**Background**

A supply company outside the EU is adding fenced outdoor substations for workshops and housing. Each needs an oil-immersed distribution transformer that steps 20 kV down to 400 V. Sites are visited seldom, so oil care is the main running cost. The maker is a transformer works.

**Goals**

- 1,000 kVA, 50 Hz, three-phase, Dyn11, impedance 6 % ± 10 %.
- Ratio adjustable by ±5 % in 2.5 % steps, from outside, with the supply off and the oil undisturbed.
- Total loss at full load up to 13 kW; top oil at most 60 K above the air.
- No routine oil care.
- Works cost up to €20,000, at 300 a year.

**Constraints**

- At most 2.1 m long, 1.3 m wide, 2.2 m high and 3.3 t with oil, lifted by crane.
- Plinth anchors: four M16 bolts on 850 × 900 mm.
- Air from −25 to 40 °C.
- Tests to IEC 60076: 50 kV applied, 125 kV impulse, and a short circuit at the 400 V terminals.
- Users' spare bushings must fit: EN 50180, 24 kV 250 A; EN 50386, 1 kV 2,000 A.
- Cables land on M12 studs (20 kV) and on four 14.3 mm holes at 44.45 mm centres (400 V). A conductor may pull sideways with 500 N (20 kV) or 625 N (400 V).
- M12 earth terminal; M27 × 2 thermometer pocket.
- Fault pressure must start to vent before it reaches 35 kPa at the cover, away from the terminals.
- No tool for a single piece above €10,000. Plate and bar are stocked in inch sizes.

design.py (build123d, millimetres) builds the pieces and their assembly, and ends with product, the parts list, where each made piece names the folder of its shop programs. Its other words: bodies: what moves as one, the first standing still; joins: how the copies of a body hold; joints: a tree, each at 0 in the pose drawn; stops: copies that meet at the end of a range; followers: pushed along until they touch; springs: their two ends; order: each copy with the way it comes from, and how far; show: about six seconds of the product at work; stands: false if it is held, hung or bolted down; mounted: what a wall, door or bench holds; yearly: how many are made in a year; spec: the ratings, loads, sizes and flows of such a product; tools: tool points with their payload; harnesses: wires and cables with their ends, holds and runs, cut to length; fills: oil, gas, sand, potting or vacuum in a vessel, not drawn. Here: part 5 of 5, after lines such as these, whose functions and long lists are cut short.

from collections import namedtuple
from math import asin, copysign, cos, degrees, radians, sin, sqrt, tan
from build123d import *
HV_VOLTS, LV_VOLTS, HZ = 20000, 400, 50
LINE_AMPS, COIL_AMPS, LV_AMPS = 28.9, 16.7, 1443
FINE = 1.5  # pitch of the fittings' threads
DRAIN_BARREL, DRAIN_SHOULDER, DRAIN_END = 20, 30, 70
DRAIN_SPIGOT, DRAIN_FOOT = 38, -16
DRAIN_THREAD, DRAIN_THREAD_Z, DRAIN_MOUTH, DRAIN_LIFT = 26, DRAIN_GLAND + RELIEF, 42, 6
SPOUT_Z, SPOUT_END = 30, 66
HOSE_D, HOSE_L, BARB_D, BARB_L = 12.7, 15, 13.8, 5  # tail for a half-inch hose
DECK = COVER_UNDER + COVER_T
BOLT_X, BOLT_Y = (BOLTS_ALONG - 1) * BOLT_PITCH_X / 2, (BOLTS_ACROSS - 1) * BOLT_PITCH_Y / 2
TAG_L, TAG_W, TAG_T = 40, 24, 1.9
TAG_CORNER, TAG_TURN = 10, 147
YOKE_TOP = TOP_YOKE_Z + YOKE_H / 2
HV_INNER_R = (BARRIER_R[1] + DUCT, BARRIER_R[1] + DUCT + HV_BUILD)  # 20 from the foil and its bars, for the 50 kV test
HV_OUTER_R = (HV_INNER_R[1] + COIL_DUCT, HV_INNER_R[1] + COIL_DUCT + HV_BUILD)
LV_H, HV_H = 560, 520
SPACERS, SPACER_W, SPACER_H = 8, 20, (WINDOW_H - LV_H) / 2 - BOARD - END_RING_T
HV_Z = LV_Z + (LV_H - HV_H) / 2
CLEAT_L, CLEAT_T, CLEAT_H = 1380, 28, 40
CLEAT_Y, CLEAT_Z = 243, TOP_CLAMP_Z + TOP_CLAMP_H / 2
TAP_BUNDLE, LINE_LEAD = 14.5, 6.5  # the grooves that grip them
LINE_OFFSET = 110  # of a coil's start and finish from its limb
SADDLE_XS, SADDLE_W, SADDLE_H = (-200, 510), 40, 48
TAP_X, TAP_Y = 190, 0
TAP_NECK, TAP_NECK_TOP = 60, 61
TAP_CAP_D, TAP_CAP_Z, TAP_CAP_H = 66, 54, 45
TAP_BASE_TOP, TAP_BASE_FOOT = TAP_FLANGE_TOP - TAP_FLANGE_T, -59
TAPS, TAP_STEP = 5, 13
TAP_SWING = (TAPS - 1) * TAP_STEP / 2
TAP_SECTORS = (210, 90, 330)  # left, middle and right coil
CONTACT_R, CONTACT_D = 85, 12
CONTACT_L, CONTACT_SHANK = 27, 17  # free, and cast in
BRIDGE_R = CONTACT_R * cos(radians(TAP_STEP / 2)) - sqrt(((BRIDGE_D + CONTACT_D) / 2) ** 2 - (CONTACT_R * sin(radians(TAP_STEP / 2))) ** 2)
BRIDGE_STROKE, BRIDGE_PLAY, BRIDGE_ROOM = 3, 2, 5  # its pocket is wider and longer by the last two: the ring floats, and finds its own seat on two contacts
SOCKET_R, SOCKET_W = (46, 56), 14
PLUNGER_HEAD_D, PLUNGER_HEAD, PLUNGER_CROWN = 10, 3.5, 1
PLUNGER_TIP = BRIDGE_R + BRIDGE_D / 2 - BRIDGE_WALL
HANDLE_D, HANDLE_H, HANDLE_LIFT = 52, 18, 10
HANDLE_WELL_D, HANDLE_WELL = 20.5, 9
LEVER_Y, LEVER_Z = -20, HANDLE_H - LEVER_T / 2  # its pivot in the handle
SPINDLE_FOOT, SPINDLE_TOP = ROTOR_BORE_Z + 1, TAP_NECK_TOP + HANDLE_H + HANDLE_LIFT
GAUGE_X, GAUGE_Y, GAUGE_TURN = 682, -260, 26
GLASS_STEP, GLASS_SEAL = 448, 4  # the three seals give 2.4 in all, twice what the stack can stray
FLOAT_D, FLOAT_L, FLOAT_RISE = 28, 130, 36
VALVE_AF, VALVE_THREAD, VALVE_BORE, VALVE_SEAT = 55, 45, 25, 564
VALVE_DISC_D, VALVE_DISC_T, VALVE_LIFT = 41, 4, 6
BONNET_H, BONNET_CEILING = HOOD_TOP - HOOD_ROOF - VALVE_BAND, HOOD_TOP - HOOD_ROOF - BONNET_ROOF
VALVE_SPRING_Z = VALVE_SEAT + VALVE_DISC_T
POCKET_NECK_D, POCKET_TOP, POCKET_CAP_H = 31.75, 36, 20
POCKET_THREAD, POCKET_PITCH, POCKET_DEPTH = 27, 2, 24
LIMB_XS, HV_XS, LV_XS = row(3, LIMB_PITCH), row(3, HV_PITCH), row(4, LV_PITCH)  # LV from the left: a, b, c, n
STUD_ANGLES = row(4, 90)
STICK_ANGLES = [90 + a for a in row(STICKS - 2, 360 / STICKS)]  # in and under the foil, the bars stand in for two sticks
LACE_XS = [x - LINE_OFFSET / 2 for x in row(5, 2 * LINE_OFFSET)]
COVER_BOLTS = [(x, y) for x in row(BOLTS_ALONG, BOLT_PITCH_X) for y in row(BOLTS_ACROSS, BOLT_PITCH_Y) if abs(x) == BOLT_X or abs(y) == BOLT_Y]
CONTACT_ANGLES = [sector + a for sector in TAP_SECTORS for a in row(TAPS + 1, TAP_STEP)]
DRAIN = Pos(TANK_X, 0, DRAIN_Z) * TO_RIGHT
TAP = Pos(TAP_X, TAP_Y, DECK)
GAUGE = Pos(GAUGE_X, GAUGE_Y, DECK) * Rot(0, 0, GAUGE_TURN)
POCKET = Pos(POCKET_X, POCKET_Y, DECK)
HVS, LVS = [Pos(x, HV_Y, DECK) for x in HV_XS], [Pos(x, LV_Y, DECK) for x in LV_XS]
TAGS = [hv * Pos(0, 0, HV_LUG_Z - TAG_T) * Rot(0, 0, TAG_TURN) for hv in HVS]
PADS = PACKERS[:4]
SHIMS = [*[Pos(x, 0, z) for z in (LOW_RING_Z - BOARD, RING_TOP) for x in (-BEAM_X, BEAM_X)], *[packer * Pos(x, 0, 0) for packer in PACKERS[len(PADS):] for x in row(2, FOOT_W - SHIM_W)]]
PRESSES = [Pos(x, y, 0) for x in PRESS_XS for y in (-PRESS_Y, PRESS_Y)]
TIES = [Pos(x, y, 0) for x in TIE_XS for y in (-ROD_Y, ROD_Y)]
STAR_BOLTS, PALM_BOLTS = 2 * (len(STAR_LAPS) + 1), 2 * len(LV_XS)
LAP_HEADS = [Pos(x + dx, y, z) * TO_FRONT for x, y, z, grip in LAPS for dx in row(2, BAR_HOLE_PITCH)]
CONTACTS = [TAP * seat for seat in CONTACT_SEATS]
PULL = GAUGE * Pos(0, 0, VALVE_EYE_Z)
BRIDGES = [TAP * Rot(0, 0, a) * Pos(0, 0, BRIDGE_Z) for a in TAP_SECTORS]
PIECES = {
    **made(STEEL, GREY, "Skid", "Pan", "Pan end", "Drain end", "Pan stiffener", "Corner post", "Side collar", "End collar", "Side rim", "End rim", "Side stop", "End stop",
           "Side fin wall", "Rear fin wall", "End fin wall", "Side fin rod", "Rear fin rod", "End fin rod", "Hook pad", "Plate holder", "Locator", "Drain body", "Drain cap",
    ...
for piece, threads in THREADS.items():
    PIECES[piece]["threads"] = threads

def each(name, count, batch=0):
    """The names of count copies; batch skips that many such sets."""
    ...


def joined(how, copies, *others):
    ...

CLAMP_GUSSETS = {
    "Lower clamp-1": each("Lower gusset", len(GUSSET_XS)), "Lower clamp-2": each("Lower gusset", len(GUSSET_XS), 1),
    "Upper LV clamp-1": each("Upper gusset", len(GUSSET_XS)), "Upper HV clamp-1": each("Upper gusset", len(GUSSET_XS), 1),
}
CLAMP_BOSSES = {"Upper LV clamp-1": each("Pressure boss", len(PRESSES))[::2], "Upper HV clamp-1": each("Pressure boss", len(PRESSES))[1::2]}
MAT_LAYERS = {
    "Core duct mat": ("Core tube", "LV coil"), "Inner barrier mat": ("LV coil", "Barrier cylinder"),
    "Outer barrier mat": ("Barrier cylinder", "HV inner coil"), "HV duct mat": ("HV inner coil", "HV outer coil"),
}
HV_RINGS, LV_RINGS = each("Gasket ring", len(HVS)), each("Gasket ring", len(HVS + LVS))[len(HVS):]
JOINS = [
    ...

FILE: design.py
    ["Plate holder-1", "Side fin wall-1", "weld"], ["Earth boss-2", "Side collar-2", "weld"],
    *joined("weld", ["LV plate-1", *each("Cover lug", 4), *each("Cover rib", 2), *each("Hanger boss", 4), *each("HV stud", 12), "Gauge boss-1", "Pocket boss-1"], "Cover-1"),
    *joined("weld", ["Earth boss-3", "Tap key pin-1", "Gland stud-1"], "Cover-1"),
    *[j for n in (1, 2, 3) for j in ([f"HV stem key-{n}", f"HV stem-{n}", "solder"], [f"HV stem sleeve-{n}", f"HV stem-{n}", "glue"])],
    ["Pocket well-1", "Pocket boss-1", "weld"],
    ["Gauge collar-1", "Gauge tube-1", "weld"],
    *joined("weld", each("Bar cleat stud", 2), "Upper LV clamp-1"),
    *[j for clamp, gussets in CLAMP_GUSSETS.items() for j in joined("weld", gussets, clamp)],
    *[j for clamp, bosses in CLAMP_BOSSES.items() for j in joined("weld", bosses, clamp)],
    *joined("glue", each("Clamp board", 3), "Upper LV clamp-1"),
    *joined("glue", ["Float-1", "Float spacer-1", "Indicator-1"], "Float stem-1"),
    *joined("glue", [*each("Outer limb", 2), "Centre limb-1"], "Bottom yoke-1", "Top yoke-1"),  # their sheets are interleaved and clamped, with epoxy on the edges only
    *joined("glue", each("Lead saddle", 2), "Top yoke-1"),
    *joined("glue", each("Lower yoke band", 2), *each("Lower clamp", 2)),  # by their own resin
    *joined("glue", each("Upper yoke band", 2), "Upper LV clamp-1", "Upper HV clamp-1"),
    *[[tube, tie, "glue"] for tube, tie in zip(each("Tie sleeve", len(TIES)), each("Tie rod", len(TIES)))],
    *joined("glue", HV_RINGS, "Cover-1"), *joined("glue", LV_RINGS, "LV plate-1"),
    *[[pad, half, "glue"] for pad, half in zip(each("HV ring pad", 6), each("HV ring half", 6))],
    *[j for k in range(2) for j in joined("glue", [f"Foot pad-{k + 1}", *each("Foot sole", 2, k)], f"Core foot-{k + 1}")],
    *[j for k in range(len(PADS)) for j in joined("glue", each("Step block", 2, k), f"Foot pad-{k + 1}")],
    *joined("glue", each("Step block", 4, 2), "Top yoke-1"),
    ["Foot pad-3", "End ring-1", "glue"], ["Foot pad-4", "End ring-3", "glue"],
    *[[f"Pressure beam-{k}", f"Ring shim-{k}", "glue"] for k in (1, 2)], *joined("glue", each("Pressure beam", 2, 1), *CLAMP_BOSSES),
    *[[f"Ring shim-{k}", f"End ring-{n}", "glue"] for k, n in enumerate((1, 3, 4, 6, 4, 5, 5, 6), 1)],
    *[j for k in range(3) for j in (
        *joined("weld", [f"Start bar-{k + 1}", f"Finish bar-{k + 1}"], f"LV coil-{k + 1}"),
        *joined("glue", [f"Bar packer-{k + 1}", f"Bar binding-{k + 1}"], f"Start bar-{k + 1}", f"Finish bar-{k + 1}"),
        *[[f"{mat}-{k + 1}", f"{layer}-{k + 1}", "glue"] for mat, layers in MAT_LAYERS.items() for layer in layers],
        *joined("glue", each("LV duct stick", len(STICK_ANGLES), k), f"LV coil-{k + 1}"),
        *joined("glue", each("Limb wedge", 4, k), ("Outer limb-1", "Centre limb-1", "Outer limb-2")[k]),
        [f"Coil bandage-{k + 1}", f"HV outer coil-{k + 1}", "glue"])],
    *[j for k in range(6) for j in joined("glue", each("End spacer", SPACERS, k) + each(("Pressure block", "Upper pressure block")[k // 3], 4, k % 3), f"End ring-{k + 1}")],
    *[[cup, block, "glue"] for cup, block in zip(each("Pressure cup", len(PRESSES)), each("Upper pressure block", len(PRESSES)))],
    *[j for k in range(6) for j in joined("glue", each("End spacer", SPACERS, k), f"LV coil-{k % 3 + 1}")],
    *joined("glue", each("Phase barrier", 2), "End ring-2"),  # the upper rings slide down between them
    *joined("overmould", ["Tap gland-1", *each("Fixed contact", len(CONTACTS))], "Tap base-1"),
    ["Tap cap gasket-1", "Tap cap-1", "glue"], ["Relief bush-1", "Relief bonnet-1", "press"],
    ["Rotor pin-1", "Tap spindle-1", "press"], *joined("press", ["Index pin-1", "Lever pin-1"], "Tap handle-1"),  # spring pins are drawn solid, at their fitted size
]

# ======== Order of assembly
ABOVE, BELOW, FRONT, REAR, LEFT, RIGHT = [0, 0, 1], [0, 0, -1], [0, -1, 0], [0, 1, 0], [-1, 0, 0], [1, 0, 0]


def put(way, travel, *steps):
    """One step for each copy, or list of copies, that comes from the same way."""
    return [{"put": [step] if isinstance(step, str) else step, "from": way, "travel": travel} for step in steps]


def tucked(copies, lift, way, along=ABOVE):
    """They come in from the side, and then slide along their rod."""
    return {"put": copies, "path": [[lift * c for c in along], [70 * c for c in way]]}


def in_clamps(names, count, batch, lift):
    """Fasteners that go into the channels of the front and rear clamps."""
    return [tucked(each(name, count, batch)[k::2], lift, way) for name in names for k, way in enumerate((FRONT, REAR))]


def first(*copies):
    return {"put": list(copies)}


def wound(copy):
    return {"put": [copy], "in_place": "wound"}


def outward(angle):
    return [cos(radians(angle)), sin(radians(angle)), 0]


def spot(place, x=0, y=0, z=0):
    return list((place * Pos(x, y, z)).position)


def coil_steps(k):
    """The foil is welded to its bars and wound on a mandrel; the core tube goes in when it is off."""
    # The sticks of the LV coil's own duct are wound in after the sixth turn; here they slide in afterward
    n = k + 1
    layers = ("Inner barrier mat", "Barrier cylinder", "Outer barrier mat", "HV inner coil", "HV duct mat", "HV outer coil", "Coil bandage")
    return [first(f"Start bar-{n}"), wound(f"LV coil-{n}"), *put(FRONT, 150, f"Finish bar-{n}"), *put(LEFT, 200, f"Bar packer-{n}"), wound(f"Bar binding-{n}"),
            *put(BELOW, 700, each("LV duct stick", len(STICK_ANGLES), k), f"Core duct mat-{n}", f"Core tube-{n}"), *[wound(f"{layer}-{n}") for layer in layers]]


def stem_steps(n):
    return [first(f"HV stem-{n}"), *put(ABOVE, 140, f"HV stem key-{n}", f"HV cushion-{n}"), wound(f"HV stem sleeve-{n}"), *put(BELOW, 50, f"HV tail nut-{n}")]


def clamp_steps(clamp, way, *others):
    return [first(clamp), *put(way, 80, CLAMP_GUSSETS[clamp], *others)]


def yoke_stud_steps(k):
    stack = [each(name, 4, k) for name in ("Yoke washer", "Yoke nut", "Yoke lock nut")]
    return [*put(REAR, 320, each("Yoke stud", 2, k)), *put(FRONT, 70, *[copies[::2] for copies in stack]), *put(REAR, 70, *[copies[1::2] for copies in stack]),
            *map(wound, each(f"{('Lower', 'Upper')[k]} yoke band", 2))]


def lap_steps(laps, bolts):
    washers, conicals, nuts = (each(name, len(LAP_HEADS))[laps] for name in ("Bar washer", "Conical washer", "Bar nut"))
    return [*put(FRONT, 70, washers, bolts), *put(REAR, 20, conicals, nuts)]


TANK_STEPS = [
    first(*each("Skid", 2)),
    *put(ABOVE, 200, "Pan-1", ["Pan end-1", "Drain end-1"], each("Locator", 4), each("Pan stiffener", 2), each("Foot guide", 4), each("Corner post", 4)),
    *put(ABOVE, 200, each("Side collar", 2), each("End collar", 2), each("Hook pad", 4)),
    *put(FRONT, 100, "Side fin wall-1", each("Side fin rod", 2), each("Tank hook", 2), "Plate holder-1", "Earth boss-1"),
    *put(REAR, 100, "Rear fin wall-1", each("Rear fin rod", 2), each("Tank hook", 2, 1), "Earth boss-2"),
    *put(LEFT, 100, "End fin wall-1", each("End fin rod", 2)),
    *put(RIGHT, 100, "Drain body-1", "End fin wall-2", each("End fin rod", 2, 1)),
    *put(ABOVE, 50, each("Side rim", 2), each("End rim", 2), each("Side stop", 2), each("End stop", 2)),
    {"group": "spindle", "steps": [first("Drain spindle-1"), *put(LEFT, 30, "Drain O-ring-1")]},
    *put(RIGHT, 80, "@spindle", "Drain circlip-1", "Drain gasket-1", "Drain cap-1"),
]
ROTOR_STEPS = [
    first("Tap rotor-1"), *put(ABOVE, 40, "Tap spindle-1"), *put(RIGHT, 80, "Rotor pin-1"), *put(ABOVE, 90, *each("Spindle O-ring", 2)),
    *[step for k, a in enumerate(TAP_SECTORS, 1) for step in put(outward(a), 40, f"Contact spring-{k}", f"Plunger-{k}")],
    *put(ABOVE, 30, each("Bridge ring", 3)),
]
TAP_STEPS = [
    # Gland and contacts stand in the mould and the base is cast round them
    first("Tap base-1"), *put(BELOW, 20, each("Fixed contact", len(CONTACTS))), *put(ABOVE, 20, "Tap gland-1"),
    *put(BELOW, 180, "@rotor"), *put(LEFT, 40, "Spindle clip-1"), *put(ABOVE, 40, "@handle", "Handle spring-1", "Handle washer-1", "Handle lock washer-1", "Handle screw-1"), *put(ABOVE, 110, "Tap gasket-1"),
    *put(FRONT, 20, "Gland strap-1", "Gland lock washer-1", "Gland screw-1"),
]
COVER_STEPS = [
    first("Cover-1"),
    *put(ABOVE, 50, "LV plate-1", each("Cover lug", 4), each("HV stud", 12), "Gauge boss-1", "Earth boss-3", "Tap key pin-1"), *put(ABOVE, 150, "@pocket"),
    *put(BELOW, 60, each("Cover rib", 2), "Gland stud-1", each("Hanger boss", 4), each("Hanger", 4)),
    *put(BELOW, 180, each("Hanger lock nut", 4), each("Hanger nut", 4)),
    *put(ABOVE, 160, HV_RINGS, each("HV gasket", 3), each("HV porcelain", 3)),
    *[tucked(each("HV ring pad", 3, k), 34, way) for k, way in enumerate((FRONT, REAR))],
    *[tucked(each("HV ring half", 3, k), 34, way) for k, way in enumerate((FRONT, REAR, LEFT, RIGHT))],
    *[tucked(each(name, 12)[k::4], 34, outward(a)) for name in ("HV stud washer", "HV stud nut") for k, a in enumerate(STUD_ANGLES)],
    *put(BELOW, 650, "@stem 1", "@stem 2", "@stem 3"), *put(ABOVE, 100, each("HV cap gasket", 3), "@HV cap 1", "@HV cap 2", "@HV cap 3"),
    *put(ABOVE, 100, each("HV cap nut", 3), each("HV top nut", 3), each("HV top washer", 3), each("HV top washer", 3, 1), each("HV top nut", 3, 1)),
    *put(ABOVE, 50, LV_RINGS, each("LV gasket", 4), each("LV porcelain", 4)),
    *put(BELOW, 240, each("LV upper cushion", 4), each("LV inner insulator", 4), each("LV lower cushion", 4), each("LV stem", 4)),
    *put(ABOVE, 100, each("LV stem seal", 4), each("LV cap pad", 4), each("LV cap", 4), each("LV nut", 4), each("LV flag", 4)),
    *put(FRONT, 60, each("Pinch bolt", 8)), *put(REAR, 40, each("Pinch washer", 8), each("Pinch lock washer", 8), each("Pinch nut", 8)),
    *put(BELOW, 130, "@tap changer"), *put(ABOVE, 110, "Tap nut-1", "@cap", "@plug"),
    *put(BELOW, 25, "Gland stud washer-1", "Gland stud lock washer-1", "Gland stud nut-1", each("Contact washer", len(CONTACTS)), each("Contact screw", len(CONTACTS))),
]
TIE_STACK = ("Tie washer", "Tie nut", "Tie lock nut")
ACTIVE_STEPS = [
    # Limbs and yokes are laid up sheet by sheet; here each goes in whole
    first(*each("Core foot", 2)), *put(BELOW, 20, each("Foot sole", 4)),
    *put(ABOVE, 250, each("Foot pad", 2), each("Step block", 4), "Bottom yoke-1", [*each("Outer limb", 2), "Centre limb-1"]),
    *put(FRONT, 150, "Lower yoke board-1", "@front clamp"), *put(REAR, 150, "Lower yoke board-2", "@rear clamp"),
    *yoke_stud_steps(0), *in_clamps(("Foot washer", "Foot lock washer", "Foot bolt"), 4, 0, 40),
    *put(ABOVE, 900, each("Step block", 4, 1), each("Foot pad", 2, 1), each("Pressure beam", 2), each("Ring shim", 2)),
    *put(ABOVE, 900, each("Pressure block", 12), each("End ring", 3), each("End spacer", 3 * SPACERS), "@coil 1", "@coil 2", "@coil 3"),
    *put(ABOVE, 900, each("Limb wedge", 12), each("Phase barrier", 2)),
    *put(ABOVE, 300, each("End spacer", 3 * SPACERS, 1), each("End ring", 3, 1), each("Upper pressure block", len(PRESSES)), each("Pressure cup", len(PRESSES))),
    *put(ABOVE, 300, "Top yoke-1", each("Lead saddle", 2)), *put(FRONT, 150, each("Step block", 4, 2)[::2]), *put(REAR, 150, each("Step block", 4, 2)[1::2]),
    *put(ABOVE, 300, each("Tie rod", 8)), *in_clamps(TIE_STACK, 8, 0, -40), *put(ABOVE, 800, each("Tie sleeve", 8)),
    *put(ABOVE, 200, each("Upper yoke board", 2), "@LV clamp", "@HV clamp"), *in_clamps(TIE_STACK, 8, 1, 40),
    *put(ABOVE, 200, "Earth strap-1", "Strap washer-1", "Strap bolt-1"), *[tucked([copy], -15, FRONT) for copy in ("Strap lock washer-1", "Strap nut-1")], *yoke_stud_steps(1),
    # The frame is now fixed. The screws press the coils before drying, and are drawn up and locked after it
    *put(FRONT, 400, each("Pressure beam", 2, 1)), *put(ABOVE, 200, each("Pressure lock nut", len(PRESSES)), each("Pressure screw", len(PRESSES))),
    *put(FRONT, 150, each("Bar cleat", 2)), *put(LEFT, 1200, "Star bar-1"), *put(FRONT, 50, "Neutral riser-1"),
    *put(ABOVE, 150, each("Conical washer", STAR_BOLTS), each("Bar nut", STAR_BOLTS)), *put(FRONT, 70, "Foil connector-4", each("Bar washer", STAR_BOLTS), each("Bar bolt", STAR_BOLTS)),
    *put(FRONT, 100, ["Left link-1", "Middle link-1"]), *put(RIGHT, 700, "Right link-1"),
    *put(FRONT, 100, each("Bar cleat cap", 2), each("Bar cleat washer", 2), each("Bar cleat lock washer", 2), each("Bar cleat nut", 2), each("Foil connector", 3)),
    *lap_steps(slice(STAR_BOLTS, -PALM_BOLTS), each("Bar bolt", len(LAP_HEADS) - PALM_BOLTS)[STAR_BOLTS:]),
    *put(ABOVE, 150, each("Hanger washer", 4), "@cover"),
    *in_clamps(("Hanger washer", "Hanger nut"), 4, 1, -27.5),
    *lap_steps(slice(-PALM_BOLTS, None), each("Palm bolt", PALM_BOLTS)),
    *put(REAR, 180, each("Cleat post", 2), "Lead cleat-1", "Lead cleat-2", each("Cleat washer", 2), each("Cleat bolt", 2)),
    *[tucked([copy], 20, way, FRONT) for name in ("Cleat lock washer", "Cleat nut") for copy, way in zip(each(name, 2), (LEFT, RIGHT))],
    *put(BELOW, 25, each("HV tail washer", 3), each("HV lead tag", 3), each("HV conical washer", 3), each("HV tail nut", 3, 1)),
    *put(FRONT, 350, each("Ring shim", len(SHIMS))[2:]),
]
GAUGE_STEPS = [
    first("Gauge tube-1"), *put(BELOW, 40, "Gauge collar-1"),
    *put(ABOVE, 300, "Glass seal-1", "@float", "Glass seal-2", "Sight glass-1", "Glass seal-3", "Relief body-1", "Relief O-ring-1"),
]
VALVE_STEPS = [
    first("Relief bonnet-1"), *put(ABOVE, 50, "Relief hood-1", each("Hood screw", 2), "Relief bush-1"), *put(BELOW, 70, "Relief spring-1", "Relief disc-1"),
    {"put": ["Pull ring-1"], "in_place": "opened"},
]
BOLTS = len(COVER_BOLTS)
BOLT_SIDES = [FRONT if y == -BOLT_Y else REAR if y == BOLT_Y else LEFT if x < 0 else RIGHT for x, y in COVER_BOLTS]
ORDER = [
    *TANK_STEPS,
    *[{"group": f"coil {k + 1}", "steps": coil_steps(k)} for k in range(3)],
    {"group": "rotor", "steps": ROTOR_STEPS},
    {"group": "handle", "steps": [first("Tap handle-1"), *put(BELOW, 20, "Index pin-1"), *put(ABOVE, 20, "Tap lever-1"), *put(RIGHT, 40, "Lever pin-1")]},
    {"group": "tap changer", "steps": TAP_STEPS},
    {"group": "cap", "steps": [first("Tap cap-1"), *put(BELOW, 20, "Tap cap gasket-1")]},
    {"group": "front clamp", "steps": clamp_steps("Lower clamp-1", FRONT)},
    {"group": "rear clamp", "steps": clamp_steps("Lower clamp-2", REAR)},
    {"group": "LV clamp", "steps": [*clamp_steps("Upper LV clamp-1", FRONT, CLAMP_BOSSES["Upper LV clamp-1"], each("Bar cleat stud", 2)), *put(BELOW, 20, each("Clamp board", 3))]},
    {"group": "HV clamp", "steps": clamp_steps("Upper HV clamp-1", REAR, CLAMP_BOSSES["Upper HV clamp-1"])},
    {"group": "pocket", "steps": [first("Pocket boss-1"), *put(BELOW, 20, "Pocket well-1")]},
    {"group": "plug", "steps": [first("Pocket cap-1"), *put(BELOW, 30, "Pocket gasket-1")]},
    *[{"group": f"stem {n}", "steps": stem_steps(n)} for n in (1, 2, 3)],
    *[{"group": f"HV cap {n}", "steps": [first(f"HV cap-{n}"), *put(BELOW, 30, f"HV stem O-ring-{n}"), *put(REAR, 20, f"Bleed washer-{n}", f"Bleed screw-{n}")]} for n in (1, 2, 3)],
    {"group": "cover", "steps": COVER_STEPS},
    {"group": "active part", "steps": ACTIVE_STEPS},
    {"group": "float", "steps": [first("Float-1"), *put(ABOVE, 110, "Float stem-1", "Float spacer-1", "Float guide-1", "Indicator-1")]},
    {"group": "gauge", "steps": GAUGE_STEPS},
    {"group": "valve head", "steps": VALVE_STEPS},
    *put(ABOVE, 1300, "Cover gasket-1", "@active part"),
    *put(ABOVE, 60, each("Cover washer", BOLTS), each("Cover bolt", BOLTS)),
    *[tucked([copy for copy, side in zip(copies, BOLT_SIDES) if side == way], -31, way)
      for copies in (each("Cover washer", BOLTS, 1), each("Cover nut", BOLTS)) for way in (FRONT, REAR, LEFT, RIGHT)],
    *put(REAR, 140, "Cover strap-1", "Bonding washer-1", "Bonding bolt-1"), *put(ABOVE, 40, "Bonding washer-2", "Bonding bolt-2"),
    *put(ABOVE, 40, "Gauge gasket-1", "@gauge", "@valve head"),
]

# ======== What moves
TAP_CAP_AWAY, CAP_AWAY = 120, 60  # a cap leaves its thread after 4 to 8 turns and is lifted this far; its joint turns on all the way
CAP_OFF, DRAIN_CAP_OFF, FILLER_OFF, DRAIN_OPEN = (travel / FINE * 360 for travel in (TAP_CAP_AWAY, CAP_AWAY, CAP_AWAY, DRAIN_LIFT))
POCKET_CAP_OFF = CAP_AWAY / POCKET_PITCH * 360
LEVER_DOWN = 242  # let go, the folded-out lever drops onto the gland's rim
JOINTS = [
    {"name": "tap cap", "type": "screw", "on": "tank", "moves": "tap cap", "at": spot(TAP, z=TAP_CAP_Z), "axis": ABOVE, "pitch": FINE, "range": [0, CAP_OFF], "comes_out": True},
    {"name": "tap", "type": "hinge", "on": "tank", "moves": "rotor", "at": spot(TAP), "axis": ABOVE, "range": [-TAP_SWING, TAP_SWING],
     "after": {"tap cap": CAP_OFF, "handle lift": HANDLE_LIFT}, "holds_by": ["Index pin-1", "Tap gland-1"]},
    {"name": "handle lift", "type": "slide", "on": "rotor", "moves": "handle", "at": spot(TAP, z=TAP_NECK_TOP + HANDLE_H / 2), "axis": ABOVE, "range": [0, HANDLE_LIFT],
     "after": {"tap cap": CAP_OFF}},
    {"name": "lever", "type": "hinge", "on": "handle", "moves": "lever", "at": spot(TAP, 0, LEVER_Y, TAP_NECK_TOP + LEVER_Z), "axis": RIGHT, "range": [0, LEVER_DOWN],
     "after": {"tap cap": CAP_OFF}},
    # A bridge ring also rolls over the contacts as it gives way
    *[{"name": f"{name} {k}", "type": "slide", "on": "rotor", "moves": f"{name} {k}", "at": spot(place, BRIDGE_R), "axis": outward(a), "range": [-BRIDGE_STROKE, 0]}
      for name in ("bridge", "plunger") for k, (place, a) in enumerate(zip(BRIDGES, TAP_SECTORS), 1)],
    # At 0 the float is down and red shows; in a full tank it stands at its upper stop
    {"name": "oil level", "type": "slide", "on": "tank", "moves": "float", "at": spot(GAUGE, z=GLASS_STEP), "axis": ABOVE, "range": [0, FLOAT_RISE], "holds_by": "load"},
    {"name": "filler", "type": "screw", "on": "tank", "moves": "valve head", "at": spot(GAUGE, z=VALVE_SEAT), "axis": ABOVE, "pitch": FINE, "range": [0, FILLER_OFF], "comes_out": True},
    {"name": "relief", "type": "slide", "on": "valve head", "moves": "relief disc", "at": spot(GAUGE, z=BONNET_CEILING), "axis": ABOVE, "range": [0, VALVE_LIFT]},
    {"name": "pull ring", "type": "hinge", "on": "relief disc", "moves": "pull ring", "at": spot(PULL), "axis": outward(GAUGE_TURN), "slack": True},
    {"name": "drain cap", "type": "screw", "on": "tank", "moves": "drain cap", "at": spot(DRAIN, z=DRAIN_MOUTH), "axis": RIGHT, "pitch": FINE, "range": [0, DRAIN_CAP_OFF], "comes_out": True},
    {"name": "drain", "type": "screw", "on": "tank", "moves": "drain spindle", "at": spot(DRAIN, z=DRAIN_SHOULDER), "axis": RIGHT, "pitch": FINE, "range": [0, DRAIN_OPEN],
     "after": {"drain cap": DRAIN_CAP_OFF}},
    {"name": "pocket cap", "type": "screw", "on": "tank", "moves": "pocket cap", "at": spot(POCKET, z=POCKET_TOP), "axis": ABOVE, "pitch": POCKET_PITCH, "range": [0, POCKET_CAP_OFF], "comes_out": True},
]

# ======== HV leads
# Supply: the 20 kV network, 28.9 A a line, on the three HV stems. Each stem feeds the start of its own coil and the finish of the one before (delta, 16.7 A).
# In each coil: inner half, tap lead, fixed contact, bridge ring, next contact, tap lead, outer half.
# Output: 400 V, 1443 A from each foil's start bar by its link to stems a, b, c; the finish bars meet in the star bar, on stem n.
# Earth: core, strap, upper clamp, hangers, cover, cover strap, tank, earth boss. On the core frame the washers' seats are left bare.
# The tap changer's earth: spindle, spring, handle, gland, gland strap, cover. Its aluminium is nickel-plated, and the cover is left bare under the strap and the gland's shoulder.
# Protection: the site's HV fuses and LV breaker, and its fence round the bare terminals. The tap changer is turned only with both sides dead.
PHASES = "ABC"
COIL_TOP, CLEAT_TOP, TAP_LUG_Z, LEAD_Z = HV_Z + HV_H, CLEAT_Z + CLEAT_H / 2, DECK + TAP_BASE_FOOT - CONTACT_L, YOKE_TOP + SADDLE_H
FAN_R, FAN_LENGTHS = 190, (136, 113, 97, 97, 113, 136)  # where a bundle parts to its six contacts
CROSSING_Z = COIL_TOP + 22  # the leads rise off the winding before they cross it, under the end ring


def by_tap(radius, angle):
    return spot(Pos(TAP_X, TAP_Y, TAP_LUG_Z) * Rot(0, 0, angle), radius)


def cleated(x):
    return {"by": "Lead cleat-2", "at": [x, CLEAT_Y, CLEAT_Z], "along": ABOVE}


def dressed(*via):
    return {"via": list(via), "dressed": True}


def papered(*via):
    """A run in a tube of crepe paper."""
    return {**dressed(*via), "cover": "brown sleeve"}


def coil_end(half, k, dx, radius):
    """A lead that comes out of a winding's top."""
    return {"on": f"HV {half} coil-{k + 1}", "by": "lead", "at": [LIMB_XS[k] + dx, sqrt(radius ** 2 - dx ** 2), COIL_TOP], "out": ABOVE}


def crossing(end):
    x, y, _ = end["at"]
    return [x, y, CROSSING_Z], [x, CLEAT_Y, CROSSING_Z]


def tap_leads(k):
    """Three taps of the inner half and three of the outer half go to the phase's six contacts in turn; the two that the ring bridges carry the current."""
    # The tails are screwed to the switch at the bench, and brazed to the coil's taps under the cleat, on the open side
    x, sector, angles = LIMB_XS[k], TAP_SECTORS[k], CONTACT_ANGLES[6 * k:6 * k + 6]
    ends = {half: {**coil_end(half, k, dx, sum(radii) / 2), "row": RIGHT, "pitch": 8} for half, dx, radii in (("inner", -22, HV_INNER_R), ("outer", 22, HV_OUTER_R))}
    ends |= {f"t{n}": {"on": contact, "by": "ring M6", "at": by_tap(CONTACT_R, a), "out": outward(a), "row": BELOW, "after": "@tap changer"}
             for n, (contact, a) in enumerate(zip(each("Fixed contact", 6, k), angles))}
    ends["fork"] = {"by": "splice", "at": [x, CLEAT_Y, CLEAT_Z - 70], "along": ABOVE, "row": RIGHT, "pitch": 8}
    holds = {"cleat": cleated(x), "fan": {"at": by_tap(FAN_R, sector), "along": outward(sector + 180)}}
    if k == 1:
        trunk = [317, [x + 25, CLEAT_Y + 10, CLEAT_TOP + 75], [TAP_X - 60, CLEAT_Y + 25, LEAD_Z]]
    else:
        saddle, (to_saddle, to_fan) = SADDLE_XS[k // 2], ((475, 310), (358, 254))[k // 2]
        holds["saddle"] = {"tie": f"Lead saddle-{k // 2 + 1}", "at": [saddle, 0, LEAD_Z], "along": FRONT}
        trunk = [to_saddle, [x + 25, CLEAT_Y, CLEAT_TOP + 70], [saddle, 140, LEAD_Z], "saddle", to_fan, [saddle, -50, LEAD_Z], by_tap(FAN_R + 90, sector)]
    return {"name": f"Tap leads {PHASES[k]}", "after": "Lead cleat-2", "ends": ends, "holds": holds,
            "runs": [*[dressed(half, length, *crossing(ends[half]), "fork") for half, length in (("inner", 155), ("outer", 135))],
                     papered("fork", 70, "cleat", *trunk, "fan"),
                     *[dressed("fan", FAN_LENGTHS[n], by_tap(CONTACT_R + 45, a - (a - sector) / 10), f"t{n}") for n, a in enumerate(angles)]],
            "wires": [[f"{PHASES[k]}{n + 2}", end, f"fork.{n + 1}", "6 mm2 brown", COIL_AMPS if n in (2, 3) else 0]
                      for n in range(6) for end in (f"{('inner', 'outer')[n % 2]}.{n // 2 + 1}", f"t{n}.1")]}

def line_leads(k):
    """One corner of the delta: a coil's start and the finish of the coil before are spliced to the bushing's lead."""
    before = (k - 1) % 3
    start, finish, level = LIMB_XS[k] - LINE_OFFSET, LIMB_XS[before] + LINE_OFFSET, CLEAT_TOP + 25
    holds = {"start cleat": cleated(start), "finish cleat": cleated(finish)}
    if k:
        across = [282, [finish, CLEAT_Y, level], [start - 25, CLEAT_Y, level]]
    else:
        behind = CLEAT_Y + CLEAT_T + LINE_LEAD / 2 + 0.5
        holds |= {f"tie {n}": {"tie": "Lead cleat-2", "at": [x, behind, CLEAT_Z], "along": LEFT} for n, x in enumerate(reversed(LACE_XS))}
        across = [226, [finish, CLEAT_Y, level], [finish - 60, behind + 4, level], [finish - 120, behind, CLEAT_Z], "tie 0",
                  *[word for n in range(1, len(LACE_XS)) for word in (2 * LINE_OFFSET, f"tie {n}")], 128, [start + 5, behind, CLEAT_TOP + 5]]
    ends = {"start": coil_end("inner", k, -LINE_OFFSET, HV_INNER_R[0] + 3), "finish": coil_end("outer", before, LINE_OFFSET, HV_OUTER_R[1] - 3),
            "corner": {"by": "splice", "at": [start, CLEAT_Y, level + 40], "along": ABOVE},
            "stem": {"on": f"HV lead tag-{k + 1}", "by": "solder", "at": spot(TAGS[k], TAG_L, 0, TAG_T / 2), "out": outward(TAG_TURN)}}
    return {"name": f"Line leads {PHASES[k]}", "after": "Lead cleat-2", "ends": ends, "holds": holds,
            "runs": [papered("start", 260, *crossing(ends["start"]), "start cleat", 85, "corner"),
                     papered("finish", 225, *crossing(ends["finish"]), "finish cleat", *across, "corner"), papered("corner", (122, 118, 115)[k], "stem")],
            "wires": [[PHASES[k], f"{end}.1", "corner.1", "10 mm2 brown", amps] for end, amps in (("start", COIL_AMPS), ("finish", COIL_AMPS), ("stem", LINE_AMPS))]}


product = {
    "name": "Sealed oil-immersed distribution transformer, 1000 kVA, 20 / 0.4 kV",
    "yearly": 300,
    "pieces": PIECES,
    "bodies": {
        "tank": ["Pan-1"],
        "tap cap": ["Tap cap-1", "Tap cap gasket-1"],
        "rotor": ["Tap rotor-1", "Tap spindle-1", "Rotor pin-1", *each("Spindle O-ring", 2), "Spindle clip-1", "Handle spring-1", "Handle washer-1", "Handle lock washer-1", "Handle screw-1", *each("Contact spring", 3)],
        "handle": ["Tap handle-1", "Index pin-1", "Lever pin-1"],
        "lever": ["Tap lever-1"],
        **{f"bridge {k}": [f"Bridge ring-{k}"] for k in (1, 2, 3)},
        **{f"plunger {k}": [f"Plunger-{k}"] for k in (1, 2, 3)},
        "float": ["Float-1", "Float stem-1", "Float spacer-1", "Indicator-1"],
        "valve head": ["Relief bonnet-1", "Relief hood-1", *each("Hood screw", 2), "Relief bush-1", "Relief spring-1"],
        "relief disc": ["Relief disc-1"],
        "pull ring": ["Pull ring-1"],
        "drain cap": ["Drain cap-1"],
        "drain spindle": ["Drain spindle-1", "Drain O-ring-1"],
        "pocket cap": ["Pocket cap-1", "Pocket gasket-1"],
    },
    "joins": JOINS,
    "joints": JOINTS,
    "stops": [
        *[{"joint": "tap", "at": end, "between": ["Index pin-1", "Tap gland-1"]} for end in (-TAP_SWING, TAP_SWING)],
        {"joint": "handle lift", "at": 0, "between": ["Tap handle-1", "Tap gland-1"]},
        {"joint": "handle lift", "at": HANDLE_LIFT, "between": ["Tap handle-1", "Handle washer-1"]},
        {"joint": "lever", "at": 0, "between": ["Tap lever-1", "Tap handle-1"]},
        {"joint": "lever", "at": LEVER_DOWN, "between": ["Tap lever-1", "Tap gland-1"]},
        {"joint": "oil level", "at": 0, "between": ["Indicator-1", "Float guide-1"]},
        {"joint": "oil level", "at": FLOAT_RISE, "between": ["Float spacer-1", "Float guide-1"]},
        {"joint": "relief", "at": 0, "between": ["Relief disc-1", "Relief body-1"]},
        {"joint": "relief", "at": VALVE_LIFT, "between": ["Relief disc-1", "Relief bonnet-1"]},
        {"joint": "drain", "at": 0, "between": ["Drain spindle-1", "Drain body-1"]},
        {"joint": "drain", "at": DRAIN_OPEN, "between": ["Drain spindle-1", "Drain circlip-1"]},
    ],
    "followers": [
        *[{"joint": f"bridge {k + 1}", "between": [f"Bridge ring-{k + 1}", *each("Fixed contact", TAPS + 1, k)], "toward": 1} for k in range(3)],
        *[{"joint": f"plunger {k}", "between": [f"Plunger-{k}", f"Bridge ring-{k}"], "toward": 1} for k in (1, 2, 3)],
    ],
    "springs": [
        *[{"copy": f"Contact spring-{k}", "from": ["rotor", spot(place, SOCKET_R[1])], "to": [f"plunger {k}", spot(place, PLUNGER_TIP - PLUNGER_HEAD)]} for k, place in enumerate(BRIDGES, 1)],
        {"copy": "Handle spring-1", "from": ["handle", spot(TAP, z=TAP_NECK_TOP + HANDLE_H - HANDLE_WELL)], "to": ["rotor", spot(TAP, z=SPINDLE_TOP)]},
        {"copy": "Relief spring-1", "from": ["relief disc", spot(GAUGE, z=VALVE_SPRING_Z)], "to": ["valve head", spot(GAUGE, z=BONNET_CEILING)]},
    ],
    "stands": False,
    "mounted": each("Skid", 2),  # bolted to its plinth in service
    # Filled in the vacuum chamber, topped up to the valve's seat with the oil at 30 C, bled and shut; then 45 litres are drawn off at the drain, which lets the fins lie flat.
    # They give 4.6 litres a kPa. From -25 to 87 C they bear 8 kPa either way, 200 MPa at the folds, and the valve sees -18 to -1 kPa.
    # They take 10 % of the oil's volume elastically. The valve opens only on a fault, which leaves them bulged but tight.
    # The 45 litres are pumped back before the tank is opened or vented.
    "fills": [{"in": "Pan-1", "of": "mineral oil", "litres": 893}],
    "harnesses": [*map(tap_leads, range(3)), *map(line_leads, range(3))],
    "order": ORDER,
    "show": [
        {"move": {"tap cap": CAP_OFF}, "seconds": 1},
        {"move": {"lever": 180, "handle lift": HANDLE_LIFT}, "seconds": 0.6},
        {"move": {"tap": TAP_SWING}, "seconds": 0.8},
        {"move": {"tap": -TAP_SWING}, "seconds": 1.2},
        {"move": {"handle lift": 0, "lever": 0}, "seconds": 0.6},
        {"move": {"oil level": FLOAT_RISE, "relief": VALVE_LIFT}, "seconds": 0.7},
        {"move": {"relief": 0, "drain cap": DRAIN_CAP_OFF, "pocket cap": POCKET_CAP_OFF}, "seconds": 1},
        {"move": {"drain": DRAIN_OPEN, "oil level": 0}, "seconds": 1},
    ],
    "spec": {
        "volts": HV_VOLTS, "amps": LV_AMPS, "hz": HZ, "ka": 26, "bil_kv": 125, "watts_lost": 11500, "cooling": "ONAN", "ip": "IP00",
        "swap": {"pull": ABOVE, "grip": "Tank hook-1", "live": False, "tools": True},
        "grams": 3375000,
        "size": [1870, 1160, 1910],
        "loads": [{"in": "Pan-1", "bar": 0.3}, {"on": "HV stem-2", "newtons": 500, "way": REAR}, {"on": "LV flag-2", "newtons": 625, "way": FRONT},
                  {"on": "Tank hook-1", "newtons": 8400, "way": ABOVE}],
        "flows": [{"of": "mineral oil", "bar": 0.3, "in": spot(DRAIN, z=DRAIN_FOOT + 1), "out": spot(DRAIN, z=SPOUT_END - BARB_L), "open": {"drain cap": DRAIN_CAP_OFF, "drain": DRAIN_OPEN},
                   "shut": {"drain": 0}}],
        "mates": [
            ["Cover-1", "tank hole 24/250", spot(HVS[1]), ABOVE], ["HV porcelain-2", "bushing 24/250", spot(HVS[1]), ABOVE],
            ["LV plate-1", "tank hole 1/2000", spot(LVS[1]), ABOVE], ["LV porcelain-2", "bushing 1/2000", spot(LVS[1]), ABOVE],
            ["LV flag-1", "NEMA pad 4"], ["HV stem-1", "stud M12"], ["Earth boss-1", "earth terminal, tapped M12"], ["Pocket boss-1", "M27x2"],
        ],
    },
}
